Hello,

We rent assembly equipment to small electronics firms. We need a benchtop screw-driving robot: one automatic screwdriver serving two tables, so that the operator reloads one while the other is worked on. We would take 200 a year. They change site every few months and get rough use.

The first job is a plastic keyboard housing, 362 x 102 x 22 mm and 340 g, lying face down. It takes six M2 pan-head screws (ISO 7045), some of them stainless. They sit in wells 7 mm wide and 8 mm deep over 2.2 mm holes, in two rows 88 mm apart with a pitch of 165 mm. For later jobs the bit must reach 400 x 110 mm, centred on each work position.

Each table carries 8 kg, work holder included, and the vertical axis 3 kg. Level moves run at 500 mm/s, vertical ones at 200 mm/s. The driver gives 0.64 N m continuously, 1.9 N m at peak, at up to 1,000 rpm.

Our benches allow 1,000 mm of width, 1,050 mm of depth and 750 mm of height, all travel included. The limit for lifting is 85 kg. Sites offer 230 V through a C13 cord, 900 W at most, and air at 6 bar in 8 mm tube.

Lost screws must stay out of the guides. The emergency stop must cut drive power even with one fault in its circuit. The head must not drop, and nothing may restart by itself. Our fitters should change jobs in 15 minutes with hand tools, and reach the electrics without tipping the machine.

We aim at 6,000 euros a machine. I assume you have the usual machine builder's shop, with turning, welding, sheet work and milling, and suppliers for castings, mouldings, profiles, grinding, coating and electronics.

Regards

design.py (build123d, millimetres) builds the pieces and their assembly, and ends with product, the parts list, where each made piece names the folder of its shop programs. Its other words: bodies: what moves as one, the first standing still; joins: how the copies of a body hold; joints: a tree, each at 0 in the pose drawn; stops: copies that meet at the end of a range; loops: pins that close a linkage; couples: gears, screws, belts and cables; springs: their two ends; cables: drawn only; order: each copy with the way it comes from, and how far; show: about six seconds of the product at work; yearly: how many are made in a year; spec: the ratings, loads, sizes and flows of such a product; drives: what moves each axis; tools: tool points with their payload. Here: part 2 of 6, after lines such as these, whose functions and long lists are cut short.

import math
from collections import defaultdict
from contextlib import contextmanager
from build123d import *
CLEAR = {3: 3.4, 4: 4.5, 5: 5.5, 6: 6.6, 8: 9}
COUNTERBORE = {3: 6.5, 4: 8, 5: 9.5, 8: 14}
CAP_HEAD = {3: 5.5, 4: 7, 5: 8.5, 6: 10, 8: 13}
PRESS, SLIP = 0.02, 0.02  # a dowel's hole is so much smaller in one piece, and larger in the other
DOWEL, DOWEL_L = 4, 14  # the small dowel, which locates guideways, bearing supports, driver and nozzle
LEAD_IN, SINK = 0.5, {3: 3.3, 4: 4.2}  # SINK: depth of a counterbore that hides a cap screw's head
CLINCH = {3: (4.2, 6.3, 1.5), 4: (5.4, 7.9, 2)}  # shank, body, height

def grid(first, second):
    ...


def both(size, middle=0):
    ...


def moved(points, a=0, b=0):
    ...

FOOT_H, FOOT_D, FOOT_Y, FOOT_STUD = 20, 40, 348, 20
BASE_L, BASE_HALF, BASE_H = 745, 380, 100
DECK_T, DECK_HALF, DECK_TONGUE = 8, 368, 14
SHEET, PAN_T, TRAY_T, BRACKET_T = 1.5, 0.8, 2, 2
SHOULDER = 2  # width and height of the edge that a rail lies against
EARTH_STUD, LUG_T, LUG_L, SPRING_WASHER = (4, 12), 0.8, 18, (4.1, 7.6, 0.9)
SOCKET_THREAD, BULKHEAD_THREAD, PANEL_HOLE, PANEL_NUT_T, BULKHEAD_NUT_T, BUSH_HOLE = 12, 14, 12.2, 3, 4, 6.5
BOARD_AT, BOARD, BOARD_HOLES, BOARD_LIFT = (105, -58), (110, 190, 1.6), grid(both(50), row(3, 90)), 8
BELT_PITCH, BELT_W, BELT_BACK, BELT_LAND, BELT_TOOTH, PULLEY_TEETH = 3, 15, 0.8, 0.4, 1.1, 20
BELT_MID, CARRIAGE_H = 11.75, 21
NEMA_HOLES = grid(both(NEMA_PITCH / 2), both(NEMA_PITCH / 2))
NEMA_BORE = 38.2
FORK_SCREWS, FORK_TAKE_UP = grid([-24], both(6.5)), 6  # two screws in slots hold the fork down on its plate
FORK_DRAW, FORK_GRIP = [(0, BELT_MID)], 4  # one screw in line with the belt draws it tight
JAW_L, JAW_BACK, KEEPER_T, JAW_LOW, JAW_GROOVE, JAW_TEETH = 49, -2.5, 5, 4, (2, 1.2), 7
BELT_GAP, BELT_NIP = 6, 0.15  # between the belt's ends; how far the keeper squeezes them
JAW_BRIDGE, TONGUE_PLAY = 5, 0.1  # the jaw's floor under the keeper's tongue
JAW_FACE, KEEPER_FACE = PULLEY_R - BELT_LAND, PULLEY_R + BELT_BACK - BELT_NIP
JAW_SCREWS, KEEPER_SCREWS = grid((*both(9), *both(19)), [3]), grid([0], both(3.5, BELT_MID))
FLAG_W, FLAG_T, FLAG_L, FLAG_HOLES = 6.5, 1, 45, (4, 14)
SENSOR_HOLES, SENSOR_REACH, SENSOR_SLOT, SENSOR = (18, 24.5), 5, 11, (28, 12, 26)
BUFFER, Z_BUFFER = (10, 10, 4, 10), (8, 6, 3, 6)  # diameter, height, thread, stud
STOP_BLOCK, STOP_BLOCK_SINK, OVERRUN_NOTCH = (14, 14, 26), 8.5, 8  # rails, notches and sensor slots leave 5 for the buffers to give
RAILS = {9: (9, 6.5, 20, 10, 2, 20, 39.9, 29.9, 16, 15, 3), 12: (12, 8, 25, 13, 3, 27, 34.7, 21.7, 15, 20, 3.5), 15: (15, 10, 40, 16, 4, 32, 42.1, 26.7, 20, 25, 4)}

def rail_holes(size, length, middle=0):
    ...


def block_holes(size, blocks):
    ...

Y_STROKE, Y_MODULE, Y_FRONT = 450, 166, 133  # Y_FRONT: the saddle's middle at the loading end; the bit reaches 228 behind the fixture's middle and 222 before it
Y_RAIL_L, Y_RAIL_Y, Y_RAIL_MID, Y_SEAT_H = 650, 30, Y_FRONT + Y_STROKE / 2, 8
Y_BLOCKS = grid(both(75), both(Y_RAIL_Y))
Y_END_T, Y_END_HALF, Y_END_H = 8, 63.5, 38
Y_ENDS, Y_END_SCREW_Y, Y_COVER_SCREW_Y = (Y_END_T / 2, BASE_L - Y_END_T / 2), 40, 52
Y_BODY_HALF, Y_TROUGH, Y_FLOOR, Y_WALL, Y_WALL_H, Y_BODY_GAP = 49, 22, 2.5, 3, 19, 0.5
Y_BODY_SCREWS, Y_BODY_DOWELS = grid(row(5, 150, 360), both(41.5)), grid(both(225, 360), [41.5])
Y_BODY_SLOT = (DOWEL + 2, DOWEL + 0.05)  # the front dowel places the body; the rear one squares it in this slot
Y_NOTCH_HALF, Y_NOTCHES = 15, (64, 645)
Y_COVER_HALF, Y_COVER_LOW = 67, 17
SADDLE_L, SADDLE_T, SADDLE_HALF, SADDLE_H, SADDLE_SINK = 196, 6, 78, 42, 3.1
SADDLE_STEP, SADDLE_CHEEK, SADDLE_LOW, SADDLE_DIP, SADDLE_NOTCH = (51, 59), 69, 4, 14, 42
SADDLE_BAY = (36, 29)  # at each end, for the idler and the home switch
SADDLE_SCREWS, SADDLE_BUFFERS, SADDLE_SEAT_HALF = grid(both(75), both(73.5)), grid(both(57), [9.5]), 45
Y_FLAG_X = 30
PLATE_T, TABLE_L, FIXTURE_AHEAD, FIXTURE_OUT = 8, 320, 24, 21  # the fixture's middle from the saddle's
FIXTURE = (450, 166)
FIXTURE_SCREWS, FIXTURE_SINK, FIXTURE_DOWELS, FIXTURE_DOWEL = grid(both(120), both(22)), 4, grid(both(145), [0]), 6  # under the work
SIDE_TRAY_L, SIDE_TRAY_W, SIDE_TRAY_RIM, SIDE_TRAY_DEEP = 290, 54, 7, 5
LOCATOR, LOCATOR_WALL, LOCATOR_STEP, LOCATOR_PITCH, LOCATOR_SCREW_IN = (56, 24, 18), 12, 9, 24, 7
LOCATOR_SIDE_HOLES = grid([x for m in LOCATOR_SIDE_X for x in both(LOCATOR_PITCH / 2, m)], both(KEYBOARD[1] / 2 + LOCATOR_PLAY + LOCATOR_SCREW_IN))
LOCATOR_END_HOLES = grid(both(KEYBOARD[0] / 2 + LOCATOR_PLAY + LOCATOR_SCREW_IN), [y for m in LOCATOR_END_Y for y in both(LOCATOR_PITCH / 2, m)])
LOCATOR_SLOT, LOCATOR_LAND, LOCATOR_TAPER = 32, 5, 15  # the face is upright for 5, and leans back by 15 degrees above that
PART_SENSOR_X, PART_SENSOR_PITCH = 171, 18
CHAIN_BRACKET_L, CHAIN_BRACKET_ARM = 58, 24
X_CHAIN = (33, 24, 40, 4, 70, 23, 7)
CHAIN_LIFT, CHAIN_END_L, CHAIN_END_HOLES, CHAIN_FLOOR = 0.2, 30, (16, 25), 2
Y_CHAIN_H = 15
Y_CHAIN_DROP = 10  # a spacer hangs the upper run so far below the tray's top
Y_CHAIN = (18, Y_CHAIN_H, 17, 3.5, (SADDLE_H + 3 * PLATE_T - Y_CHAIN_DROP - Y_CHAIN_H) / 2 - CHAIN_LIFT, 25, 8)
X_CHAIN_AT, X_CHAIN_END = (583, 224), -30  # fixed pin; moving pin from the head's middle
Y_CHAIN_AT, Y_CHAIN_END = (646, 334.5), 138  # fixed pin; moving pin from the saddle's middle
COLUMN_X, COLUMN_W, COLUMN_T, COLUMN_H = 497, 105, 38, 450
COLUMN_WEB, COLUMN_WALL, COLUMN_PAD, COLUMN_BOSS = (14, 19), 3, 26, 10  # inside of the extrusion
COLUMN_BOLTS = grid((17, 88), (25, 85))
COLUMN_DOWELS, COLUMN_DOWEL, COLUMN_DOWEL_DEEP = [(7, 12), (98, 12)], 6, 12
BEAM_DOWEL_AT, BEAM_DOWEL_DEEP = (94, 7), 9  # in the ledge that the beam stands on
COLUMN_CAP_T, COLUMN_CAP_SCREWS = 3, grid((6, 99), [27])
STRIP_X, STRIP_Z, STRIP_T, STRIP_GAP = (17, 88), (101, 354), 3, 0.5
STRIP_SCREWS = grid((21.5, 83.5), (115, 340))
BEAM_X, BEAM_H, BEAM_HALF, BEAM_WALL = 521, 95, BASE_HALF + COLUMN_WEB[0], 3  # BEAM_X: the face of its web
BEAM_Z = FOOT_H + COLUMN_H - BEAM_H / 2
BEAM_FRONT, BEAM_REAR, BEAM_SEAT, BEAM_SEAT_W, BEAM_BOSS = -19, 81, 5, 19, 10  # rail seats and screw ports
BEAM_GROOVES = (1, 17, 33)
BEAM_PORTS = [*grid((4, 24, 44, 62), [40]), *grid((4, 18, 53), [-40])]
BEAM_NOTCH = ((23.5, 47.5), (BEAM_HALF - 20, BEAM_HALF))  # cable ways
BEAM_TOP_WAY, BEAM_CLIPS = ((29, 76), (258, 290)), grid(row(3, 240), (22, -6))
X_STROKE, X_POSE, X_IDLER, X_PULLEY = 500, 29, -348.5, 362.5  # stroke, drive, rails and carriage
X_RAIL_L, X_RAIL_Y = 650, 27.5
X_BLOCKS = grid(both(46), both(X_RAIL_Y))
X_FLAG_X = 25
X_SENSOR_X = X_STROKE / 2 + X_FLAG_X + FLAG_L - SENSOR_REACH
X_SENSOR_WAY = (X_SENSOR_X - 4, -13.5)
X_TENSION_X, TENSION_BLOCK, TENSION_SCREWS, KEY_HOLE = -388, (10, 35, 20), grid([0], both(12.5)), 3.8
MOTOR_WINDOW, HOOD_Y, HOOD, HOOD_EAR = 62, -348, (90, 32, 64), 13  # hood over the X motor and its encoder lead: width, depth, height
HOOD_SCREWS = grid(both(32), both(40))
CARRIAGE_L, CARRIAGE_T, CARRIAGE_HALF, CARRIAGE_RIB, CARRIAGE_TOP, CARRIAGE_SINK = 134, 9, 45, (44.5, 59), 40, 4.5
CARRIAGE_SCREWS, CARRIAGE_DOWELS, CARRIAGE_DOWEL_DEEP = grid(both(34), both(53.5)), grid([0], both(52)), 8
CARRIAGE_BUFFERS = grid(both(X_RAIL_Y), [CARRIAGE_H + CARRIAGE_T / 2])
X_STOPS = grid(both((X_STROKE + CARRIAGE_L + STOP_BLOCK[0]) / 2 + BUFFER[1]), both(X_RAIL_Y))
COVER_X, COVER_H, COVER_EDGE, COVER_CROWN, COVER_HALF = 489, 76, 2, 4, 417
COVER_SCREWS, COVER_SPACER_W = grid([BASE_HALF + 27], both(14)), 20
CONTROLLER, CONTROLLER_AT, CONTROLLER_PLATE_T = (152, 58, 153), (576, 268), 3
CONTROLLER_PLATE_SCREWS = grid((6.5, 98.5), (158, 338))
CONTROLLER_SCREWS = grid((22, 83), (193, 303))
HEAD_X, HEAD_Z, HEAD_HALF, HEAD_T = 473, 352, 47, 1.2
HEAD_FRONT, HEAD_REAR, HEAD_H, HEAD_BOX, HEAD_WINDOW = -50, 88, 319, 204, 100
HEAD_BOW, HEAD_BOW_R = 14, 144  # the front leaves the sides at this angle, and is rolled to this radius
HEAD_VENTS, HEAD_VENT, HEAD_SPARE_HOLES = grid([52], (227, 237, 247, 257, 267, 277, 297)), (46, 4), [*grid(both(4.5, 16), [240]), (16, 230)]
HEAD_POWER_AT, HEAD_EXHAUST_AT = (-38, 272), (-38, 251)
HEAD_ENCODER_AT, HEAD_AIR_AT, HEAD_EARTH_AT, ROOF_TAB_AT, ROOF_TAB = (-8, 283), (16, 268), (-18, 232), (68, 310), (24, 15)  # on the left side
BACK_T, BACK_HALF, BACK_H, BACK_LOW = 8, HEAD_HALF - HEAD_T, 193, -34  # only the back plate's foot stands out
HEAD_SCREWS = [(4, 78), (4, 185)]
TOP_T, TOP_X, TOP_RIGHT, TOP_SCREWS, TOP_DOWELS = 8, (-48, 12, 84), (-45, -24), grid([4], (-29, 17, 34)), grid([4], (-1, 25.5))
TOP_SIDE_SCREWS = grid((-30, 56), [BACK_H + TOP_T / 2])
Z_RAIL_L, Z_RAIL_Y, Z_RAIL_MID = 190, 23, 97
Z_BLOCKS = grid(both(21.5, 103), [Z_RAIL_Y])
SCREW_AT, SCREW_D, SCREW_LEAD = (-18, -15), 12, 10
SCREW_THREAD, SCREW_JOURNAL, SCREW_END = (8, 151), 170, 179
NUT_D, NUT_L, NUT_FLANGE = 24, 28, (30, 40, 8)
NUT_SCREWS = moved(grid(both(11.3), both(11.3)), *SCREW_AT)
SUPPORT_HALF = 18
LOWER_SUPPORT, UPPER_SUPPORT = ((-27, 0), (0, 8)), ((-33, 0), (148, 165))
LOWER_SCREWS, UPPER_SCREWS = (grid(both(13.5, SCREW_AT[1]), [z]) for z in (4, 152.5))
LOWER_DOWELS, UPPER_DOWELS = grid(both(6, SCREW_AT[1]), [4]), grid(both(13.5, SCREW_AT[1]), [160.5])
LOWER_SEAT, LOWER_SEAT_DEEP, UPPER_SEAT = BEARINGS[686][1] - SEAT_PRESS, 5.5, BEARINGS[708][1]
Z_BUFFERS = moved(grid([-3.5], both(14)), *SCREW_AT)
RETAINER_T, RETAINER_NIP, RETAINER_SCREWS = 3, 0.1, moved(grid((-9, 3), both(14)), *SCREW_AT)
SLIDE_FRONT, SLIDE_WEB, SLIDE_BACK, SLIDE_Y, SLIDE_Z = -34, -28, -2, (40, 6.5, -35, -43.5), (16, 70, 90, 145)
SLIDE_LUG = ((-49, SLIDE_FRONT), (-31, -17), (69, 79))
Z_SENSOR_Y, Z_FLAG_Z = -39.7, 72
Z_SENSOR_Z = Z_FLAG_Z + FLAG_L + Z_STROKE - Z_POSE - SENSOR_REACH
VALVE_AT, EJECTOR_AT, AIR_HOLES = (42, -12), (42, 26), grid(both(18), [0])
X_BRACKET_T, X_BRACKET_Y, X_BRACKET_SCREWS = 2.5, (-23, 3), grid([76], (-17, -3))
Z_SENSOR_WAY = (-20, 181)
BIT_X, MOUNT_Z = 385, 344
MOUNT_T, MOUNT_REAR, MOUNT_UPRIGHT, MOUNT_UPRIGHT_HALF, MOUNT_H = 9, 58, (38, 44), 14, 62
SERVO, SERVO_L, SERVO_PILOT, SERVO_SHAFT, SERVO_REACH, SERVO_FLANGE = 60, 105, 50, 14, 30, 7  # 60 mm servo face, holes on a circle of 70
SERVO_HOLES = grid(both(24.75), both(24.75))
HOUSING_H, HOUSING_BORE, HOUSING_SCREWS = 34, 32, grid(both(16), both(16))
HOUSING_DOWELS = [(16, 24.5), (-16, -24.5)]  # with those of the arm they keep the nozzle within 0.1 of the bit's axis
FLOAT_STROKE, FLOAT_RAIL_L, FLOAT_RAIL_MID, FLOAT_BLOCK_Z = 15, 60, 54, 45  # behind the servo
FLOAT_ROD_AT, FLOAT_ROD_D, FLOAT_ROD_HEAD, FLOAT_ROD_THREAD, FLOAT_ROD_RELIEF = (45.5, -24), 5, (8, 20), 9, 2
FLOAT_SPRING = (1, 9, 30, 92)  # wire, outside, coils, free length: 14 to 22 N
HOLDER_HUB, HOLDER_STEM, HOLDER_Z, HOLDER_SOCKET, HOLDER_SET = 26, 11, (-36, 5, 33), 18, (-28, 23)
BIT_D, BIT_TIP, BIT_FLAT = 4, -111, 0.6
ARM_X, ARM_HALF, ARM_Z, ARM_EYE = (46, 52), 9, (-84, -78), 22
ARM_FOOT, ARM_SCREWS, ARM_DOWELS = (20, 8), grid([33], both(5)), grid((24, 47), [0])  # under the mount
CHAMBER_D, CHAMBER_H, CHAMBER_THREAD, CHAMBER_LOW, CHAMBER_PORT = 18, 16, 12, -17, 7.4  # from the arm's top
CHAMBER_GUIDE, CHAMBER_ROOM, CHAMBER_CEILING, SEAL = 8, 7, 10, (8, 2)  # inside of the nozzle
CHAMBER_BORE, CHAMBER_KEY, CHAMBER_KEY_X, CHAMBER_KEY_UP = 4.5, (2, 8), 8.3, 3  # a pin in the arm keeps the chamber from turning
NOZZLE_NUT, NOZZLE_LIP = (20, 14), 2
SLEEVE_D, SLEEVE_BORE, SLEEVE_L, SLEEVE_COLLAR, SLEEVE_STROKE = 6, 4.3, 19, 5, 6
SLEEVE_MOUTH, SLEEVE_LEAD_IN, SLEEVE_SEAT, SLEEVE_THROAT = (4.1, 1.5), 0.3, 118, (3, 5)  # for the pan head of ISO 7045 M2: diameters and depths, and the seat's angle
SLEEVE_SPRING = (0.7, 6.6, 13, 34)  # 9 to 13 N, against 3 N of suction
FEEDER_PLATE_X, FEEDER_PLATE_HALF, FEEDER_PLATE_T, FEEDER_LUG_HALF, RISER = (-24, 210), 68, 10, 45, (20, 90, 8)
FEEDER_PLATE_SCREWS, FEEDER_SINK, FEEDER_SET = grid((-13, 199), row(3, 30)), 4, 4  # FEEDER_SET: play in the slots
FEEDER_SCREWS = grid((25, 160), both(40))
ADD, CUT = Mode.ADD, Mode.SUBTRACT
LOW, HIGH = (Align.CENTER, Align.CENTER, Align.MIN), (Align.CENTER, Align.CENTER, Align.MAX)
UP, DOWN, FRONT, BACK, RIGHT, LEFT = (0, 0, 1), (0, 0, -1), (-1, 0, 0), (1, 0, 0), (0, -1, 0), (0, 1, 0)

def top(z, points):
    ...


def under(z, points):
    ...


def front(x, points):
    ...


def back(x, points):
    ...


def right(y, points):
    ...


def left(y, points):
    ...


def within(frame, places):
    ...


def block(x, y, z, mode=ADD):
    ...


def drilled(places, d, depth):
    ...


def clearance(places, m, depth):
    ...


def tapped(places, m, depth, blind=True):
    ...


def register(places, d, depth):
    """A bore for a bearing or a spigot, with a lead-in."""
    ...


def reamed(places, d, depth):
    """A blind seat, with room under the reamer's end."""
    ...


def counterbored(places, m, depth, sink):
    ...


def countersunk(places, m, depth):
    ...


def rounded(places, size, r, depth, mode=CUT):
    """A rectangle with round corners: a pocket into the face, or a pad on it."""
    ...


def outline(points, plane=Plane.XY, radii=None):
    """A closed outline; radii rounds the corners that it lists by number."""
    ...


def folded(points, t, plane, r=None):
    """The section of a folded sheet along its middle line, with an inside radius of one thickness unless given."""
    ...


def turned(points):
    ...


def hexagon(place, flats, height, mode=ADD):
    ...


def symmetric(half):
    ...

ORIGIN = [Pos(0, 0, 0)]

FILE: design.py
def make_belt_keeper():
    """Two screws draw it onto the back of both belt ends. Its tongue passes between them and bottoms in the jaw, which sets the squeeze."""
    tip, height = JAW_BACK + JAW_BRIDGE, both((BELT_W + 1) / 2, BELT_MID)
    with BuildPart() as keeper:
        block(both(JAW_L / 2), (KEEPER_FACE, KEEPER_FACE + KEEPER_T), height)
        block(both((BELT_GAP - TONGUE_PLAY) / 2), (tip, KEEPER_FACE), height)
        tapped(right(tip, KEEPER_SCREWS), 3, KEEPER_FACE + KEEPER_T - tip, False)
    return keeper.part


def make_stop_block():
    """The buffers of saddles and X carriage run against it."""
    with BuildPart() as stop:
        Box(*STOP_BLOCK, align=LOW)
        counterbored(top(STOP_BLOCK[2], [(0, 0)]), 5, STOP_BLOCK[2], STOP_BLOCK_SINK)
    return stop.part


def buffer_seats(places, buffer):
    tapped(places, buffer[2], buffer[3] + 1.5)


def make_home_flag():
    with BuildPart() as blade:
        rounded(top(-FLAG_T, [(FLAG_L / 2, 0)]), (FLAG_L, FLAG_W), 1, FLAG_T, ADD)
        clearance(top(0, grid(FLAG_HOLES, [0])), 3, FLAG_T)
    return blade.part


# ================================================================ Y axes
def y_body_section(stock=0):
    """Each rail lies against a shoulder on its inner side."""
    inner, (near, far) = Y_BODY_HALF - Y_WALL, both(RAILS[12][0] / 2, Y_RAIL_Y)
    pad = [(far + 1, Y_SEAT_H), (far + 1, Y_SEAT_H + stock)] if stock else []
    shoulder = [(near + stock, Y_SEAT_H + stock), (near + stock, Y_SEAT_H + SHOULDER), (Y_TROUGH, Y_SEAT_H + SHOULDER)]
    half = [(Y_BODY_HALF, 0), (Y_BODY_HALF, Y_WALL_H), (inner, Y_WALL_H), (inner, Y_SEAT_H), *pad, *shoulder, (Y_TROUGH, Y_FLOOR)]
    return outline(symmetric(half), Plane.YZ, {len(half) - 1: 1.5, len(half): 1.5})


def y_notches():
    """Where the floor is cut away for the idler, and for the home switch and the pulley: middle, size."""
    return [((Y_NOTCHES[0] / 2 - 5, 0), (Y_NOTCHES[0] + 10, 2 * Y_NOTCH_HALF)), (((Y_NOTCHES[1] + BASE_L) / 2 + 5, 0), (BASE_L - Y_NOTCHES[1] + 10, 2 * Y_TROUGH))]


def make_y_body():
    with BuildPart() as body:
        extrude(y_body_section().moved(Pos(Y_END_T + Y_BODY_GAP, 0, 0)), amount=BASE_L - 2 * (Y_END_T + Y_BODY_GAP), dir=BACK)
        for at, size in y_notches():
            rounded(top(Y_SEAT_H, [at]), size, 5, Y_SEAT_H)
        tapped(top(Y_SEAT_H, grid(rail_holes(12, Y_RAIL_L, Y_RAIL_MID), both(Y_RAIL_Y))), 3, Y_SEAT_H, False)
        tapped(under(0, Y_BODY_SCREWS), 5, Y_SEAT_H, False)
        drilled(under(0, Y_BODY_DOWELS[:1]), DOWEL + SLIP, Y_SEAT_H)
        rounded(under(0, Y_BODY_DOWELS[1:]), Y_BODY_SLOT, Y_BODY_SLOT[1] / 2, Y_SEAT_H)
    return body.part


def make_y_end_block():
    with BuildPart() as end:
        Box(Y_END_T, 2 * Y_END_HALF, Y_END_H, align=LOW)
        tapped(under(0, grid([0], both(Y_END_SCREW_Y))), 4, 10)
        tapped(top(Y_END_H, grid([0], both(Y_COVER_SCREW_Y))), 3, 8)
        counterbored(front(-Y_END_T / 2, FORK_DRAW), 4, Y_END_T, Y_END_T - FORK_GRIP)
    return end.part


def make_y_cover():
    half, roof = Y_COVER_HALF - SHEET / 2, Y_END_H + SHEET / 2
    with BuildPart() as cover:
        extrude(folded(symmetric([(half, Y_COVER_LOW), (half, roof)]), SHEET, Plane.YZ), amount=BASE_L, dir=BACK)
        clearance(top(Y_END_H + SHEET, grid(Y_ENDS, both(Y_COVER_SCREW_Y))), 3, SHEET)
    return cover.part


def saddle_section(stock=0):
    """It dips under the cover's lips and rises outside them to the table."""
    plate = CARRIAGE_H + SADDLE_T
    half = [(SADDLE_STEP[0], CARRIAGE_H), (SADDLE_STEP[0], SADDLE_LOW), (SADDLE_HALF, SADDLE_LOW), (SADDLE_HALF, SADDLE_H), (SADDLE_CHEEK, SADDLE_H),
            (SADDLE_CHEEK, SADDLE_DIP), (SADDLE_STEP[1], SADDLE_DIP), (SADDLE_STEP[1], plate)]
    pad = symmetric([(-SADDLE_SEAT_HALF, CARRIAGE_H), (-SADDLE_SEAT_HALF, CARRIAGE_H - stock)]) if stock else []
    return outline(symmetric(half) + pad, Plane.YZ, {k: 1.5 for k in (0, 5, 6, 9, 10, 15)})


def saddle_notches():
    return grid([0], both(SADDLE_HALF + 3)), (SADDLE_NOTCH, 2 * (SADDLE_HALF + 3 - SADDLE_STEP[1] - 2))


def make_saddle():
    plate = CARRIAGE_H + SADDLE_T
    with BuildPart() as saddle:
        extrude(saddle_section(), amount=SADDLE_L / 2, both=True)
        rounded(top(SADDLE_H, saddle_notches()[0]), saddle_notches()[1], 6, SADDLE_H)
        rounded(top(plate, grid(both(SADDLE_L / 2), [0])), (2 * SADDLE_BAY[0], SADDLE_BAY[1]), 6, SADDLE_T)
        buffer_seats(front(-SADDLE_L / 2, SADDLE_BUFFERS) + back(SADDLE_L / 2, SADDLE_BUFFERS), BUFFER)
        counterbored(top(plate, block_holes(12, Y_BLOCKS) + JAW_SCREWS), 3, SADDLE_T, SADDLE_SINK)
        tapped(top(plate, moved(grid(FLAG_HOLES, [0]), Y_FLAG_X)), 3, SADDLE_T, False)
        tapped(top(SADDLE_H, SADDLE_SCREWS), 5, 11)
    return saddle.part


def make_table_plate():
    with BuildPart() as table:
        rounded(ORIGIN, (TABLE_L, 2 * SADDLE_HALF + 6), 3, PLATE_T, ADD)
        countersunk(top(PLATE_T, moved(SADDLE_SCREWS, -FIXTURE_AHEAD)), 5, PLATE_T)
        tapped(top(PLATE_T, FIXTURE_SCREWS), 4, PLATE_T, False)
        drilled(top(PLATE_T, FIXTURE_DOWELS), FIXTURE_DOWEL - PRESS, PLATE_T)
    return table.part


def make_adapter_plate():
    with BuildPart() as plate:
        rounded(ORIGIN, (TABLE_L, FIXTURE[1]), 2, PLATE_T, ADD)
        clearance(top(PLATE_T, moved(FIXTURE_SCREWS, 0, -FIXTURE_OUT)), 4, PLATE_T)
        drilled(top(PLATE_T, moved(FIXTURE_DOWELS, 0, -FIXTURE_OUT)), FIXTURE_DOWEL + 0.05, PLATE_T)
    return plate.part


SIDE_TRAY_END, SIDE_TRAY_EDGE = SIDE_TRAY_L / 2, FIXTURE[1] / 2 + SIDE_TRAY_W
CHAIN_BRACKET_SCREWS = [(SIDE_TRAY_END - CHAIN_BRACKET_L + 6, SIDE_TRAY_EDGE - SIDE_TRAY_RIM / 2), (SIDE_TRAY_END - SIDE_TRAY_RIM / 2, SIDE_TRAY_EDGE - CHAIN_BRACKET_ARM + 4)]


def make_fixture_plate():
    """Its outer side, toward +y, is a rimmed tray; either end of the rim takes the chain's bracket."""
    end, half = FIXTURE[0] / 2, FIXTURE[1] / 2
    with BuildPart() as plate:
        side = [(end, -half), (end, half), (SIDE_TRAY_END, half), (SIDE_TRAY_END, SIDE_TRAY_EDGE)]
        extrude(outline(symmetric(side), radii={0: 2, 1: 2, 2: 4.5, 3: 1, 4: 1, 5: 4.5, 6: 2, 7: 2}), amount=PLATE_T, dir=UP)
        rounded(top(PLATE_T, [(0, half + SIDE_TRAY_W / 2 - 2)]), (SIDE_TRAY_L - 2 * SIDE_TRAY_RIM, SIDE_TRAY_W - 2 * SIDE_TRAY_RIM + 4), 4.5, SIDE_TRAY_DEEP)
        tapped(top(PLATE_T, symmetric(CHAIN_BRACKET_SCREWS)), 3, PLATE_T, False)
        counterbored(top(PLATE_T, moved(FIXTURE_SCREWS, 0, -FIXTURE_OUT)), 4, PLATE_T, FIXTURE_SINK)
        drilled(top(PLATE_T, moved(FIXTURE_DOWELS, 0, -FIXTURE_OUT)), FIXTURE_DOWEL + 0.05, PLATE_T)
        countersunk(under(0, LOCATOR_SIDE_HOLES), 4, PLATE_T)
        rounded(top(PLATE_T, [(x + math.copysign(LOCATOR_SLOT / 2, x), y) for x, y in LOCATOR_END_HOLES]), (LOCATOR_SLOT + CLEAR[4], CLEAR[4]), CLEAR[4] / 2, PLATE_T)
        drilled(top(PLATE_T, grid(both(PART_SENSOR_X), [0])), 6.5, PLATE_T)
        tapped(top(PLATE_T, grid(both(PART_SENSOR_X), both(PART_SENSOR_PITCH / 2))), 3, PLATE_T, False)
    return plate.part


LOCATOR_LEAN = (LOCATOR[2] - LOCATOR_LAND) * math.tan(math.radians(LOCATOR_TAPER))


def make_locating_block():
    """The low land on y = 0 locates the workpiece; the taper above it lets one in and out askew."""
    length, width, height = LOCATOR
    with BuildPart() as locator:
        rounded(top(0, [(0, width / 2)]), (length, width), 2, height, ADD)
        block(both(length / 2), (LOCATOR_WALL, width), (LOCATOR_STEP, height), CUT)
        extrude(outline([(0, LOCATOR_LAND), (LOCATOR_LEAN, height), (0, height)], Plane.YZ), amount=length / 2, both=True, mode=CUT)
        tapped(top(height, grid(both(LOCATOR_PITCH / 2), [LOCATOR_SCREW_IN])), 4, height, False)
    return locator.part


Y_CHAIN_OUT = Y_CHAIN_AT[1] - Y_MODULE - FIXTURE_OUT  # the chain's middle from the fixture's
Y_CHAIN_HOLES = grid([Y_CHAIN_END + x - FIXTURE_AHEAD for x in CHAIN_END_HOLES], [Y_CHAIN_OUT])


def make_y_chain_bracket():
    """It lies on the tray's rear corner, turned over on the right table."""
    x0, x1, y0, y1 = SIDE_TRAY_END - CHAIN_BRACKET_L, SIDE_TRAY_END, SIDE_TRAY_EDGE - SIDE_TRAY_RIM - 0.5, Y_CHAIN_OUT + Y_CHAIN[2] / 2
    arm_x, arm_y = x1 - SIDE_TRAY_RIM - 0.5, SIDE_TRAY_EDGE - CHAIN_BRACKET_ARM
    with BuildPart() as bracket:
        points = [(x0, y0), (arm_x, y0), (arm_x, arm_y), (x1 + 0.5, arm_y), (x1 + 0.5, y1), (x0, y1)]
        extrude(outline(points, radii=dict.fromkeys(range(6), 2)), amount=SHEET / 2, both=True)
        clearance(top(SHEET / 2, CHAIN_BRACKET_SCREWS + Y_CHAIN_HOLES), 3, SHEET)
    return bracket.part


def make_y_chain_spacer():
    """It stands between the bracket and the chain's moving end, and shares their screws."""
    with BuildPart() as spacer:
        block((Y_CHAIN_H / 2 + 0.5, CHAIN_END_L), both(Y_CHAIN[2] / 2), (0, Y_CHAIN_DROP))
        clearance(top(Y_CHAIN_DROP, grid(CHAIN_END_HOLES, [0])), 3, Y_CHAIN_DROP)
    return spacer.part


# ================================================================ bridge
def column_section(hand):
    """x from the front edge, y (times hand) outward from the base. The channel toward the tables carries cables."""
    inner, w = COLUMN_WEB[0], COLUMN_W
    points = [(0, 0), (STRIP_X[0] - STRIP_GAP, 0), (STRIP_X[0] - STRIP_GAP, STRIP_T), (COLUMN_PAD, STRIP_T), (COLUMN_PAD, inner)]
    points += [(w - x, u) for x, u in reversed(points)] + [(w, COLUMN_T), (0, COLUMN_T)]
    cell = w / 2 - COLUMN_BOSS - COLUMN_WALL / 2
    with BuildSketch() as section:
        add(outline([(x, hand * u) for x, u in points], radii={4: 1.5, 5: 1.5, 10: 2, 11: 2}))
        with Locations((w / 2, hand * (COLUMN_WEB[1] + COLUMN_T - COLUMN_WALL) / 2)):
            RectangleRounded(2 * cell + COLUMN_WALL, COLUMN_T - COLUMN_WALL - COLUMN_WEB[1], 1.5, mode=CUT)
    return section.sketch


COLUMN_BEAM_SCREWS = moved(BEAM_PORTS, BEAM_X - COLUMN_X, BEAM_Z - FOOT_H)
KEY_HOLES = [(BEAM_X - COLUMN_X - up, BEAM_Z - FOOT_H + across) for across, up in FORK_DRAW]  # a key draws the X belt through it


def column(hand):
    outer, inner = (left, right) if hand > 0 else (right, left)
    head_room = COLUMN_T - COLUMN_WEB[1]
    with BuildPart() as post:
        extrude(column_section(hand), amount=COLUMN_H, dir=UP)
        block((0, COLUMN_W), (0, hand * COLUMN_WEB[0]), (COLUMN_H - BEAM_H, COLUMN_H), CUT)
        counterbored(outer(hand * COLUMN_T, COLUMN_BOLTS), 8, COLUMN_T, head_room)
        counterbored(outer(hand * COLUMN_T, COLUMN_BEAM_SCREWS), 5, COLUMN_T - COLUMN_WEB[0], head_room)
        reamed(inner(0, COLUMN_DOWELS), COLUMN_DOWEL + SLIP, 10)
        drilled(top(COLUMN_H - BEAM_H, [(BEAM_DOWEL_AT[0], hand * BEAM_DOWEL_AT[1])]), DOWEL - PRESS, BEAM_DOWEL_DEEP + 1)
        tapped(inner(hand * STRIP_T, STRIP_SCREWS), 3, 7)
        tapped(top(COLUMN_H, [(x, hand * u) for x, u in COLUMN_CAP_SCREWS]), 3, 8)
        tapped(front(0, [(hand * (y - BASE_HALF), BEAM_Z - FOOT_H + z) for y, z in COVER_SCREWS]), 4, COLUMN_BOSS, False)
        if hand < 0:
            tapped(outer(-COLUMN_T, CONTROLLER_PLATE_SCREWS), 4, 10)
        else:
            drilled(outer(COLUMN_T, KEY_HOLES), KEY_HOLE, COLUMN_T - COLUMN_WEB[0])
    return post.part


def make_column_right():
    return column(-1)


def make_column_left():
    return column(1)


def make_column_strip():
    with BuildPart() as strip:
        block(both((STRIP_X[1] - STRIP_X[0]) / 2), (0, STRIP_T), STRIP_Z)
        countersunk(right(0, moved(STRIP_SCREWS, -COLUMN_W / 2)), 3, STRIP_T)
    return strip.part


def make_column_cap():
    width = COLUMN_T - COLUMN_WEB[0]
    with BuildPart() as cap:
        rounded(top(0, [(0, COLUMN_WEB[0] + width / 2)]), (COLUMN_W, width), 2, COLUMN_CAP_T, ADD)
        countersunk(top(COLUMN_CAP_T, moved(COLUMN_CAP_SCREWS, -COLUMN_W / 2)), 3, COLUMN_CAP_T)
    return cap.part


def beam_section(stock=0):
    """A box behind a web; two lips in front shelter the rails, each of which lies against a shoulder on its outer side."""
    half, inside = BEAM_H / 2, BEAM_H / 2 - BEAM_WALL
    with BuildSketch(Plane.XZ) as section:
        with Locations(((BEAM_FRONT + BEAM_REAR) / 2, 0)):
            RectangleRounded(BEAM_REAR - BEAM_FRONT, BEAM_H, 1)
        with Locations((BEAM_FRONT / 2, 0)):
            Rectangle(-BEAM_FRONT, 2 * inside, mode=CUT)
        with Locations(((DECK_T + BEAM_REAR - BEAM_WALL) / 2, 0)):
            RectangleRounded(BEAM_REAR - BEAM_WALL - DECK_T, 2 * inside, 2, mode=CUT)
        with Locations(*grid([-(BEAM_SEAT + stock) / 2], both(X_RAIL_Y))):
            Rectangle(BEAM_SEAT + stock, BEAM_SEAT_W)
        with Locations(*grid([-BEAM_SEAT - SHOULDER / 2], both(X_RAIL_Y + (BEAM_SEAT_W - SHOULDER - stock) / 2))):
            Rectangle(SHOULDER, SHOULDER + stock)
        with Locations(*[(x, math.copysign(inside - BEAM_BOSS / 2 + 1.5, z)) for x, z in BEAM_PORTS]):
            RectangleRounded(BEAM_BOSS, BEAM_BOSS + 1, 2)
        with Locations(*grid(BEAM_GROOVES, [half])):
            Rectangle(2, 1.2, mode=CUT)
    return section.sketch


def spans(x, y):
    return [(sum(x) / 2, sum(y) / 2)], (x[1] - x[0], y[1] - y[0])


X_AXIS = Location(Plane((0, 0, 0), x_dir=RIGHT, z_dir=FRONT))  # the X drive's frame in the beam
BEAM_SLOTS, BEAM_SLOT = grid([COLUMN_X + BEAM_DOWEL_AT[0] - BEAM_X], both(BEAM_HALF)), (DOWEL + SLIP, 20)  # the columns' dowels square the beam in them


def make_beam():
    wall = BEAM_WALL + BEAM_BOSS
    with BuildPart() as beam:
        extrude(beam_section(), amount=BEAM_HALF, both=True)
        tapped(right(-BEAM_HALF, BEAM_PORTS) + left(BEAM_HALF, BEAM_PORTS), 5, 13)
        tapped(within(X_AXIS, top(BEAM_SEAT, grid(rail_holes(15, X_RAIL_L), both(X_RAIL_Y)))), 3, BEAM_SEAT + DECK_T, False)
        tapped(within(X_AXIS, top(BEAM_SEAT, moved(NEMA_HOLES, X_PULLEY))), 4, BEAM_SEAT + DECK_T, False)
        tapped(within(X_AXIS, top(BEAM_SEAT, X_STOPS)), 5, BEAM_SEAT + DECK_T, False)
        drilled(within(X_AXIS, top(BEAM_SEAT, [(X_PULLEY, 0)])), NEMA_BORE, BEAM_SEAT + DECK_T)
        tapped(within(X_AXIS, top(0, moved(grid(SENSOR_HOLES, [0]), X_SENSOR_X))), 3, DECK_T, False)
        tapped(within(X_AXIS, top(0, moved(TENSION_SCREWS, X_TENSION_X) + moved(FORK_SCREWS, X_IDLER))), 4, DECK_T, False)
        drilled(within(X_AXIS, top(0, [X_SENSOR_WAY])), BUSH_HOLE, DECK_T)
        rounded(back(BEAM_REAR, [(HOOD_Y - 5, 0)]), (MOTOR_WINDOW, HOOD[0] + 10), 5, BEAM_WALL)
        tapped(back(BEAM_REAR, moved(HOOD_SCREWS, HOOD_Y)), 3, BEAM_WALL, False)
        tapped(back(BEAM_REAR, BEAM_CLIPS), 4, BEAM_WALL, False)
        rounded(top(BEAM_H / 2, spans(*BEAM_TOP_WAY)[0]), spans(*BEAM_TOP_WAY)[1], 5, wall)
        at, size = spans(BEAM_NOTCH[0], (BEAM_NOTCH[1][0], BEAM_HALF + 10))
        rounded(under(-BEAM_H / 2, at), size, 5, BEAM_WALL)
        rounded(under(-BEAM_H / 2, BEAM_SLOTS), BEAM_SLOT, BEAM_SLOT[0] / 2, BEAM_WALL)
        tapped(top(BEAM_H / 2, grid([X_CHAIN_AT[0] - BEAM_X], [X_CHAIN_AT[1] + y for y in CHAIN_END_HOLES])), 3, 7)
    return beam.part


def cover_section():
    with BuildSketch(Plane.XZ) as section:
        with BuildLine():
            Polyline((-COVER_EDGE, -COVER_H / 2), (0, -COVER_H / 2), (0, COVER_H / 2), (-COVER_EDGE, COVER_H / 2))
            ThreePointArc((-COVER_EDGE, COVER_H / 2), (-COVER_CROWN, 0), (-COVER_EDGE, -COVER_H / 2))
        make_face()
    return section.sketch


COVER_HOLES = [(s * y, z) for s in (-1, 1) for y, z in COVER_SCREWS]
COVER_SEAT = 3.2  # thickness under the screw heads


def make_beam_cover():
    with BuildPart() as cover:
        extrude(cover_section(), amount=COVER_HALF, both=True)
        counterbored(front(-COVER_CROWN, COVER_HOLES), 4, COVER_CROWN, COVER_CROWN - COVER_SEAT)
    return cover.part


def make_cover_spacer():
    with BuildPart() as spacer:
        Box(COLUMN_X - COVER_X, COVER_SPACER_W, COVER_H - 4)
        clearance(back((COLUMN_X - COVER_X) / 2, [(0, z) for _, z in COVER_SCREWS]), 4, COLUMN_X - COVER_X)
    return spacer.part


def make_tension_block():
    t, width, height = TENSION_BLOCK
    with BuildPart() as piece:
        Box(t, width, height, align=LOW)
        clearance(top(height, TENSION_SCREWS), 4, height)
        counterbored(front(-t / 2, FORK_DRAW), 4, t, t - FORK_GRIP)
    return piece.part


def make_motor_hood():
    """Over the end of the X motor, open at both sides for air."""
    (width, depth, height), mid = HOOD, SHEET / 2
    half = [(mid, height / 2 + HOOD_EAR), (mid, height / 2), (depth, height / 2)]
    with BuildPart() as hood:
        extrude(folded(half + [(x, -z) for x, z in reversed(half)], SHEET, Plane.XZ), amount=width / 2, both=True)
        clearance(back(SHEET, HOOD_SCREWS), 3, SHEET)
    return hood.part


def make_x_carriage():
    """Its two ribs reach past the beam cover to the head."""
    plate, rib = CARRIAGE_H + CARRIAGE_T, CARRIAGE_RIB[1]
    half = [(CARRIAGE_HALF, -rib), (CARRIAGE_HALF, -CARRIAGE_RIB[0]), (CARRIAGE_L / 2, -CARRIAGE_RIB[0])]
    half += [(x, -y) for x, y in reversed(half)]
    with BuildPart() as carriage:
        extrude(outline(symmetric(half), Plane.XY.offset(CARRIAGE_H), {k: 4.5 for k in (1, 4, 7, 10)}), amount=CARRIAGE_TOP - CARRIAGE_H, dir=UP)
        block(both(CARRIAGE_L / 2), both(CARRIAGE_RIB[0]), (plate, CARRIAGE_TOP), CUT)
        for side in (-1, 1):
            block((side * CARRIAGE_HALF, side * CARRIAGE_L), both(rib), (plate, CARRIAGE_TOP), CUT)
        rounded(top(plate, [(CARRIAGE_L / 2, 0)]), (2 * OVERRUN_NOTCH, SENSOR[1] + 8), 4.5, CARRIAGE_T)
        buffer_seats(front(-CARRIAGE_L / 2, CARRIAGE_BUFFERS) + back(CARRIAGE_L / 2, CARRIAGE_BUFFERS), BUFFER)
        counterbored(top(plate, block_holes(15, X_BLOCKS) + JAW_SCREWS), 3, CARRIAGE_T, CARRIAGE_SINK)
        tapped(top(plate, moved(grid(FLAG_HOLES, [0]), X_FLAG_X)), 3, CARRIAGE_T, False)
        clearance(top(CARRIAGE_TOP, CARRIAGE_SCREWS), 4, CARRIAGE_TOP - CARRIAGE_H)
        reamed(top(CARRIAGE_TOP, CARRIAGE_DOWELS), DOWEL - PRESS, CARRIAGE_DOWEL_DEEP)
    return carriage.part


def make_controller_bracket():
    low, high = (z for _, z in CONTROLLER_PLATE_SCREWS[:2])
    with BuildPart() as plate:
        rounded(right(0, [(COLUMN_W / 2, (low + high) / 2)]), (COLUMN_W - 2, high - low + 14), 5, CONTROLLER_PLATE_T, ADD)
        clearance(left(0, CONTROLLER_PLATE_SCREWS), 4, CONTROLLER_PLATE_T)
        countersunk(left(0, CONTROLLER_SCREWS), 3, CONTROLLER_PLATE_T)
    return plate.part


# ================================================================ head
def on_back_plate(points):
    """From the X carriage's (along, across) to the back plate's (y, z)."""
    return [(-along, BEAM_Z - HEAD_Z + across) for along, across in points]


Z_SENSOR_SCREWS = [(Z_SENSOR_Y, Z_SENSOR_Z + s) for s in SENSOR_HOLES]


def make_z_back_plate():
    """The rail's shoulder and the dowel holes of both supports are cut in one set-up."""
    edge = Z_RAIL_Y - RAILS[15][0] / 2
    with BuildPart() as plate:
        block((0, BACK_T), both(BACK_HALF), (BACK_LOW, BACK_H))
        block((-SHOULDER, 0), (edge - SHOULDER, edge), both(Z_RAIL_L / 2, Z_RAIL_MID))
        tapped(front(0, grid([Z_RAIL_Y], rail_holes(15, Z_RAIL_L, Z_RAIL_MID)) + Z_SENSOR_SCREWS), 3, BACK_T, False)
        tapped(front(0, on_back_plate(CARRIAGE_SCREWS)), 4, BACK_T, False)
        drilled(front(0, on_back_plate(CARRIAGE_DOWELS)), DOWEL + SLIP, BACK_T)
        drilled(front(0, LOWER_DOWELS + UPPER_DOWELS), DOWEL - PRESS, BACK_T)
        drilled(front(0, [Z_SENSOR_WAY]), BUSH_HOLE, BACK_T)
        clearance(back(BACK_T, LOWER_SCREWS + UPPER_SCREWS), 4, BACK_T)
        tapped(right(-BACK_HALF, HEAD_SCREWS) + left(BACK_HALF, HEAD_SCREWS), 3, 6)
        tapped(top(BACK_H, TOP_SCREWS), 4, 10)
        reamed(top(BACK_H, TOP_DOWELS), DOWEL - PRESS, DOWEL_L / 2)
    return plate.part


def make_z_top_plate():
    """It carries the Z motor in front, and valve, ejector and chain bracket over the beam."""
    (x0, x1, x2), (y0, y1) = TOP_X, TOP_RIGHT
    with BuildPart() as plate:
        extrude(outline([(x0, y0), (x1, y0), (x1, y1), (x2, y1), (x2, BACK_HALF), (x0, BACK_HALF)], radii={0: 3, 1: 3, 2: 5.5, 3: 3, 4: 3, 5: 3}), amount=TOP_T, dir=UP)
        register(top(TOP_T, [SCREW_AT]), NEMA_BORE, TOP_T)
        drilled(top(TOP_T, TOP_DOWELS), DOWEL + SLIP, TOP_T)
        tapped(top(TOP_T, moved(NEMA_HOLES, *SCREW_AT) + X_BRACKET_SCREWS), 4, TOP_T, False)
        counterbored(top(TOP_T, TOP_SCREWS), 4, TOP_T, SINK[4])
        tapped(top(TOP_T, moved(AIR_HOLES, *VALVE_AT) + moved(AIR_HOLES, *EJECTOR_AT)), 3, TOP_T, False)
        tapped(left(BACK_HALF, moved(TOP_SIDE_SCREWS, 0, -BACK_H)), 3, 6)
    return plate.part


def support(x, z, bolts, dowels, nip=0):
    with BuildPart() as piece:
        block(x, both(SUPPORT_HALF, SCREW_AT[1]), (z[0], z[1] - nip))
        tapped(back(0, bolts), 4, 9)
        reamed(back(0, dowels), DOWEL + SLIP, DOWEL_L - BACK_T + 0.5)
    return piece.part

def make_lower_support():
    """Holds the 686 bearing that steadies the screw's foot."""
    x, z = LOWER_SUPPORT
    with BuildPart() as piece:
        add(support(x, z, LOWER_SCREWS, LOWER_DOWELS))
        register(top(z[1], [SCREW_AT]), LOWER_SEAT, LOWER_SEAT_DEEP)
        drilled(top(z[1], [SCREW_AT]), 11, z[1] - z[0])
        tapped(top(z[1], Z_BUFFERS), Z_BUFFER[2], z[1] - z[0], False)
    return piece.part


def make_upper_support():
    """Holds the pair of 708 angular contact bearings, which stand proud so that the retainer clamps them."""
    x, z = UPPER_SUPPORT
    face = z[1] - RETAINER_NIP
    with BuildPart() as piece:
        add(support(x, z, UPPER_SCREWS, UPPER_DOWELS, RETAINER_NIP))
        register(top(face, [SCREW_AT]), UPPER_SEAT, face - SCREW_THREAD[1])
        drilled(top(face, [SCREW_AT]), 19, face - z[0])
        tapped(top(face, RETAINER_SCREWS), 3, 6)
        buffer_seats(under(z[0], Z_BUFFERS), Z_BUFFER)
    return piece.part


def make_bearing_retainer():
    with BuildPart() as plate:
        rounded(top(0, [SCREW_AT]), (28, 2 * SUPPORT_HALF), 3, RETAINER_T, ADD)
        drilled(top(RETAINER_T, [SCREW_AT]), 19, RETAINER_T)
        clearance(top(RETAINER_T, RETAINER_SCREWS), 3, RETAINER_T)
    return plate.part


DRIVER = Pos(BIT_X - HEAD_X, 0, MOUNT_Z - HEAD_Z)  # the screwdriver's frame in the head
ROD_IN_HEAD = (FLOAT_ROD_AT[0] + BIT_X - HEAD_X, FLOAT_ROD_AT[1])
FLOAT_RAIL_HOLES = grid([0], rail_holes(9, FLOAT_RAIL_L, FLOAT_RAIL_MID + MOUNT_Z - HEAD_Z))
Z_BLOCK_HOLES = [(y, z) for z, y in block_holes(15, Z_BLOCKS)]
Z_BLOCK_SINK, Z_FLAG_X = 9.5, 1 - CARRIAGE_H


def make_z_slide():
    """A bar on the guide blocks, a web for the float rail, a boss for the ball nut and a lug for the float spring."""
    (y0, y1, y2, y3), (z0, z1, z2, z3) = SLIDE_Y, SLIDE_Z
    face = -RAILS[15][3]
    with BuildPart() as slide:
        bar = [(y0, z0), (y0, z3), (y1, z3), (y1, z2), (y2, z2), (y2, z1), (y1, z1), (y1, z0)]
        extrude(outline(bar, Plane.YZ.offset(face), {6: 4.5}), amount=face - SLIDE_FRONT, dir=FRONT)
        block((SLIDE_FRONT, SLIDE_WEB), (y1, y2), (z0, z1))
        block((face, SLIDE_BACK), (y1, y2), (z1, z2))
        block((Z_FLAG_X, SLIDE_BACK), (y2, y3), (z1, z2))
        block(*SLIDE_LUG)
        drilled(top(z2, [SCREW_AT]), NUT_D + 0.1, z2 - z1 + 1)
        tapped(top(z2, NUT_SCREWS), 4, 9)
        counterbored(front(SLIDE_FRONT, Z_BLOCK_HOLES), 3, face - SLIDE_FRONT, Z_BLOCK_SINK)
        tapped(front(SLIDE_FRONT, FLOAT_RAIL_HOLES), 3, SLIDE_WEB - SLIDE_FRONT, False)
        tapped(front(Z_FLAG_X, [(Z_SENSOR_Y, Z_FLAG_Z + s) for s in FLAG_HOLES]), 3, 6)
        tapped(top(SLIDE_LUG[2][1], [ROD_IN_HEAD]), 4, SLIDE_LUG[2][1] - SLIDE_LUG[2][0], False)
    return slide.part


BOW = math.radians(HEAD_BOW)


def head_bow(x, half):
    """The two straight flanks of the front, to where they would meet."""
    return [(x, -half), (x - half * math.tan(BOW), 0), (x, half)]


def make_head_cover():
    """The bowed front. It is welded to the roof and the right side, and lifts off with them; the rear stays open for the chain and for air."""
    section = folded(head_bow(HEAD_FRONT + HEAD_T / 2, BACK_HALF - HEAD_T / 2 * math.sin(BOW)), HEAD_T, Plane.XY.offset(HEAD_WINDOW), HEAD_BOW_R - HEAD_T)
    with BuildPart() as cover:
        extrude(section, amount=HEAD_H - HEAD_T - HEAD_WINDOW, dir=UP)
    return cover.part


def make_head_roof():
    """A tab on its left edge is screwed to the side that stays on the head."""
    (x, _), (width, drop), mid = ROOF_TAB_AT, ROOF_TAB, HEAD_T / 2
    with BuildPart() as roof:
        extrude(outline([*head_bow(HEAD_FRONT, BACK_HALF), (HEAD_REAR, BACK_HALF), (HEAD_REAR, -BACK_HALF)], Plane.XY.offset(HEAD_H), {1: HEAD_BOW_R}), amount=HEAD_T, dir=DOWN)
        block(both(width / 2 + 1.5, x), (BACK_HALF - 3 * HEAD_T, BACK_HALF), both(HEAD_T, HEAD_H), CUT)
        extrude(folded([(0, HEAD_H - mid), (BACK_HALF - mid, HEAD_H - mid), (BACK_HALF - mid, HEAD_H - drop)], HEAD_T, Plane.YZ.offset(x)), amount=width / 2, both=True)
        drilled(left(BACK_HALF, [ROOF_TAB_AT]), CLINCH[3][0], HEAD_T)
    return roof.part


def head_side(box):
    points = [(HEAD_FRONT, 0), (BACK_T, 0), (BACK_T, box), (HEAD_REAR, box), (HEAD_REAR, HEAD_H), (HEAD_FRONT, HEAD_H)]
    with BuildPart() as side:
        extrude(outline(points, Plane.XZ, {0: 2, 1: 1, 2: 2, 3: 2}), amount=HEAD_T, dir=LEFT)
        rounded(right(0, HEAD_VENTS), HEAD_VENT, HEAD_VENT[1] / 2, HEAD_T)
        clearance(right(0, HEAD_SCREWS), 3, HEAD_T)
    return side.part


def make_head_side_right():
    with BuildPart() as side:
        add(head_side(HEAD_BOX))
        drilled(right(0, HEAD_SPARE_HOLES), 3, HEAD_T)
    return side.part


def make_head_side_left():
    """It stays on the head when the cover comes off, and carries the servo's sockets, an earth stud and the air fittings."""
    with BuildPart() as side:
        add(head_side(BACK_H - 1))
        clearance(right(0, [*TOP_SIDE_SCREWS, ROOF_TAB_AT]), 3, HEAD_T)
        drilled(right(0, [HEAD_POWER_AT, HEAD_ENCODER_AT]), SOCKET_THREAD + 0.5, HEAD_T)
        drilled(right(0, [HEAD_AIR_AT, HEAD_EXHAUST_AT]), BULKHEAD_THREAD + 0.5, HEAD_T)
        drilled(right(0, [HEAD_EARTH_AT]), EARTH_STUD[0], HEAD_T)
    return side.part


X_CHAIN_LOW = BEAM_Z + BEAM_H / 2 + X_CHAIN[1] / 2 + CHAIN_LIFT  # height of the lower run's pins
X_SHELF_Z = X_CHAIN_LOW + 2 * X_CHAIN[4] - X_CHAIN[1] / 2 - CHAIN_LIFT - HEAD_Z
X_SHELF_HOLES = [(X_CHAIN_AT[0] - HEAD_X, X_CHAIN_END + y) for y in CHAIN_END_HOLES]


def make_x_chain_bracket():
    t, foot, riser = X_BRACKET_T, BACK_H + TOP_T, HEAD_REAR - 1
    with BuildPart() as bracket:
        section = [(X_BRACKET_SCREWS[0][0] - 8, foot + t / 2), (riser, foot + t / 2), (riser, X_SHELF_Z - t / 2), (X_SHELF_HOLES[0][0] + X_CHAIN[2] / 2, X_SHELF_Z - t / 2)]
        extrude(folded(section, t, Plane.XZ.offset(-X_BRACKET_Y[0])), amount=X_BRACKET_Y[1] - X_BRACKET_Y[0], dir=LEFT)
        clearance(top(foot + t, X_BRACKET_SCREWS), 4, t)
        clearance(top(X_SHELF_Z, X_SHELF_HOLES), 3, t)
    return bracket.part


# ================================================================ screwdriver
FLOAT_BLOCK_HOLES = [(y, z) for z, y in block_holes(9, [(FLOAT_BLOCK_Z, 0)])]


def make_driver_mount():
    """Its four dowel holes, reamed in one set-up, tie the nozzle to the servo's axis."""
    with BuildPart() as mount:
        rounded(top(0, [((MOUNT_REAR - SERVO / 2) / 2, 0)]), (MOUNT_REAR + SERVO / 2, SERVO), 2, MOUNT_T, ADD)
        block(MOUNT_UPRIGHT, both(MOUNT_UPRIGHT_HALF), (MOUNT_T, MOUNT_H))
        drilled(top(MOUNT_T, [(0, 0)]), HOLDER_HUB + 2, MOUNT_T)
        counterbored(under(0, HOUSING_SCREWS), 4, MOUNT_T, SINK[4])
        counterbored(top(MOUNT_T, ARM_SCREWS), 4, MOUNT_T, SINK[4])
        drilled(under(0, HOUSING_DOWELS), DOWEL - PRESS, MOUNT_T)
        drilled(under(0, ARM_DOWELS), DOWEL + SLIP, MOUNT_T)
        drilled(top(MOUNT_T, [FLOAT_ROD_AT]), FLOAT_ROD_D + 0.3, MOUNT_T)
        counterbored(front(MOUNT_UPRIGHT[0], FLOAT_BLOCK_HOLES), 3, MOUNT_UPRIGHT[1] - MOUNT_UPRIGHT[0], SINK[3])
    return mount.part


def make_driver_housing():
    with BuildPart() as housing:
        rounded(ORIGIN, (SERVO, SERVO), 2, HOUSING_H, ADD)
        register(top(HOUSING_H, [(0, 0)]), SERVO_PILOT + 0.05, 3.5)
        drilled(top(HOUSING_H, [(0, 0)]), HOUSING_BORE, HOUSING_H)
        drilled(top(HOUSING_H, HOUSING_DOWELS), DOWEL + SLIP, HOUSING_H)
        tapped(top(HOUSING_H, SERVO_HOLES), 5, 12)
        tapped(under(0, HOUSING_SCREWS), 4, 10)
    return housing.part


HOLDER_FLOOR = MOUNT_T + HOUSING_H - SERVO_REACH - 1


def make_bit_holder():
    """A set screw bears on the flat of the servo's shaft, another on the flat of the bit."""
    (low, shoulder, high), stem, hub = HOLDER_Z, HOLDER_STEM / 2, HOLDER_HUB / 2
    with BuildPart() as holder:
        turned([(0, low), (stem - 0.5, low), (stem, low + 0.5), (stem, shoulder), (hub - 0.5, shoulder), (hub, shoulder + 0.5), (hub, high - 0.5), (hub - 0.5, high), (0, high)])
        reamed(top(high, [(0, 0)]), SERVO_SHAFT + SLIP, high - HOLDER_FLOOR)
        reamed(under(low, [(0, 0)]), BIT_D + SLIP, HOLDER_SOCKET)
        drilled(left(stem, [(0, HOLDER_SET[0])]), 3, stem)
        drilled(left(hub, [(0, HOLDER_SET[1])]), 5, hub)
    return holder.part


FLOAT_ROD_L = SLIDE_LUG[2][0] + HEAD_Z - MOUNT_Z


def make_float_rod():
    """Its head is the float's lower stop; the thread goes into the slide's lug."""
    r, head, end = FLOAT_ROD_D / 2, FLOAT_ROD_HEAD[0] / 2, FLOAT_ROD_L + FLOAT_ROD_THREAD
    with BuildPart() as rod:
        turned([(0, -FLOAT_ROD_HEAD[1]), (head - 0.5, -FLOAT_ROD_HEAD[1]), (head, 0.5 - FLOAT_ROD_HEAD[1]), (head, 0), (r, 0), (r, FLOAT_ROD_L),
                (1.5, FLOAT_ROD_L), (1.5, FLOAT_ROD_L + FLOAT_ROD_RELIEF), (2, FLOAT_ROD_L + FLOAT_ROD_RELIEF), (2, end - 0.5), (1.5, end), (0, end)])
        drilled(left(head, [(0, 5 - FLOAT_ROD_HEAD[1])]), 2.5, 2 * head)
    return rod.part


def spring(wire, outside, length):
    with BuildPart() as coil:
        Cylinder(outside / 2, length, align=LOW)
        Cylinder(outside / 2 - wire, length, align=LOW, mode=CUT)
    return coil.part


FLOAT_SPRING_L = FLOAT_ROD_L - MOUNT_T
SLEEVE_Z = ARM_Z[0] - NOZZLE_NUT[1] + NOZZLE_LIP  # the collar's underside, resting in the nut
CHAMBER_STEP = SLEEVE_Z + SLEEVE_COLLAR + SLEEVE_STROKE - ARM_Z[1]
SLEEVE_SPRING_L = ARM_Z[1] + CHAMBER_CEILING - SLEEVE_Z - SLEEVE_COLLAR


def make_float_spring():
    return spring(*FLOAT_SPRING[:2], FLOAT_SPRING_L)


def make_sleeve_spring():
    return spring(*SLEEVE_SPRING[:2], SLEEVE_SPRING_L)


def make_nozzle_arm():
    """Two dowels and two screws hold its foot under the mount."""
    (toe, t), (inner, outer), (low, high) = ARM_FOOT, ARM_X, ARM_Z
    with BuildPart() as arm:
        points = [(-ARM_EYE / 2, low), (outer, low), (outer, 0), (toe, 0), (toe, -t), (inner, -t), (inner, high), (-ARM_EYE / 2, high)]
        extrude(outline(points, Plane.XZ, {1: 9, 5: 4.5, 6: 4.5}), amount=ARM_HALF, both=True)
        drilled(top(high, [(0, 0)]), CHAMBER_THREAD + 0.05, high - low)
        drilled(top(high, [(CHAMBER_KEY_X, 0)]), CHAMBER_KEY[0] - PRESS, high - low)
        tapped(top(0, ARM_SCREWS), 4, t, False)
        drilled(top(0, ARM_DOWELS[:1]), DOWEL - PRESS, t)
        reamed(top(0, ARM_DOWELS[1:]), DOWEL - PRESS, DOWEL_L / 2)
    return arm.part


CHAMBER_KEY_FLOOR = CHAMBER_KEY_X - CHAMBER_KEY[0] / 2 - 0.2


def make_vacuum_chamber():
    """z = 0 is the shoulder that sits on the arm. The step in the bore ends the sleeve's stroke."""
    r, thread = CHAMBER_D / 2, CHAMBER_THREAD / 2
    with BuildPart() as chamber:
        turned([(0, CHAMBER_LOW), (thread - 0.7, CHAMBER_LOW), (thread, CHAMBER_LOW + 0.7), (thread, 0), (r, 0), (r, CHAMBER_H - 1), (r - 1, CHAMBER_H), (0, CHAMBER_H)])
        bottom = under(CHAMBER_LOW, [(0, 0)])
        drilled(bottom, CHAMBER_GUIDE, CHAMBER_STEP - CHAMBER_LOW)
        drilled(bottom, CHAMBER_ROOM, CHAMBER_CEILING - CHAMBER_LOW)
        drilled(bottom, CHAMBER_BORE, CHAMBER_H - CHAMBER_LOW)
        drilled(top(CHAMBER_H, [(0, 0)]), *SEAL)
        block(both(r), (r - 1, r), (0, CHAMBER_H), CUT)
        drilled(left(r, [(0, CHAMBER_PORT)]), 5, r)
        rounded(back(r, [(0, 0)]), (2 * (CHAMBER_KEY_UP + 1.5), CHAMBER_KEY[0] + 0.1), CHAMBER_KEY[0], r - CHAMBER_KEY_FLOOR)
    return chamber.part


def make_nozzle_nut():
    """Knurled; it clamps the chamber to the arm and keeps the sleeve in."""
    r, height = NOZZLE_NUT[0] / 2, NOZZLE_NUT[1]
    with BuildPart() as nut:
        turned([(0, -height), (r - 4, -height), (r, 4 - height), (r, -0.5), (r - 0.5, 0), (0, 0)])
        drilled(ORIGIN, CHAMBER_THREAD, height - NOZZLE_LIP)
        drilled(ORIGIN, SLEEVE_D + 0.2, height)
    return nut.part


def make_nozzle_sleeve():
    """The mouth centres an M2 screw's head and the conical seat squares and seals it; the bit's point stands 1.8 above it until the sleeve gives."""
    r, collar, mouth, throat = SLEEVE_D / 2, CHAMBER_GUIDE / 2 - 0.025, SLEEVE_MOUTH[0] / 2, SLEEVE_THROAT[0] / 2
    seat, rise = SLEEVE_MOUTH[1] - SLEEVE_L, (mouth - throat) / math.tan(math.radians(SLEEVE_SEAT / 2))
    with BuildPart() as sleeve:
        turned([(throat, SLEEVE_COLLAR), (throat, seat + rise), (mouth, seat), (mouth, SLEEVE_LEAD_IN - SLEEVE_L), (mouth + SLEEVE_LEAD_IN, -SLEEVE_L),
                (r - 0.3, -SLEEVE_L), (r, 0.3 - SLEEVE_L), (r, 0), (collar, 0), (collar, SLEEVE_COLLAR - 0.3), (collar - 0.3, SLEEVE_COLLAR)])
        drilled(top(SLEEVE_COLLAR, [(0, 0)]), SLEEVE_BORE, SLEEVE_L + SLEEVE_COLLAR - SLEEVE_THROAT[1])
    return sleeve.part


# ================================================================ feeder stand and motion board
def make_feeder_plate():
    """The slots let the pick-up point be set onto the line that the bit sweeps."""
    x0, x1 = FEEDER_PLATE_X
    half = [(FEEDER_LUG_HALF, x0), (FEEDER_LUG_HALF, -2), (FEEDER_PLATE_HALF, -2), (FEEDER_PLATE_HALF, x1)]
    with BuildPart() as plate:
        extrude(outline([(x, y) for y, x in symmetric(half)], radii={1: 5, 6: 5}), amount=FEEDER_PLATE_T, dir=DOWN)
        rounded(top(0, FEEDER_PLATE_SCREWS), (CLEAR[4] + FEEDER_SET, CLEAR[4]), CLEAR[4] / 2, FEEDER_PLATE_T)
        rounded(top(0, FEEDER_PLATE_SCREWS), (COUNTERBORE[4] + FEEDER_SET, COUNTERBORE[4]), COUNTERBORE[4] / 2, FEEDER_SINK)
        countersunk(under(-FEEDER_PLATE_T, FEEDER_SCREWS), 4, FEEDER_PLATE_T)
    return plate.part


def make_feeder_riser():
    with BuildPart() as riser:
        Box(*RISER, align=LOW)
        clearance(top(RISER[2], [(0, y) for _, y in FEEDER_PLATE_SCREWS[:3]]), 4, RISER[2])
    return riser.part


def make_motion_board():
    with BuildPart() as board:
        Box(*BOARD, align=LOW)
        drilled(top(BOARD[2], BOARD_HOLES), 3.2, BOARD[2])
    return board.part


# ================================================================ standard parts
def shank(m, length, start=0):
    return [(m / 2, start), (m / 2, 0.12 * m - length), (0.38 * m, -length), (0, -length)]


def make_cap_screw(m, length):
    r = CAP_HEAD[m] / 2
    with BuildPart() as screw:
        turned([(0, m), (0.9 * r, m), (r, 0.9 * m), (r, 0), *shank(m, length)])
        hexagon(Pos(0, 0, m), 0.78 * m, -0.55 * m, CUT)
    return screw.part
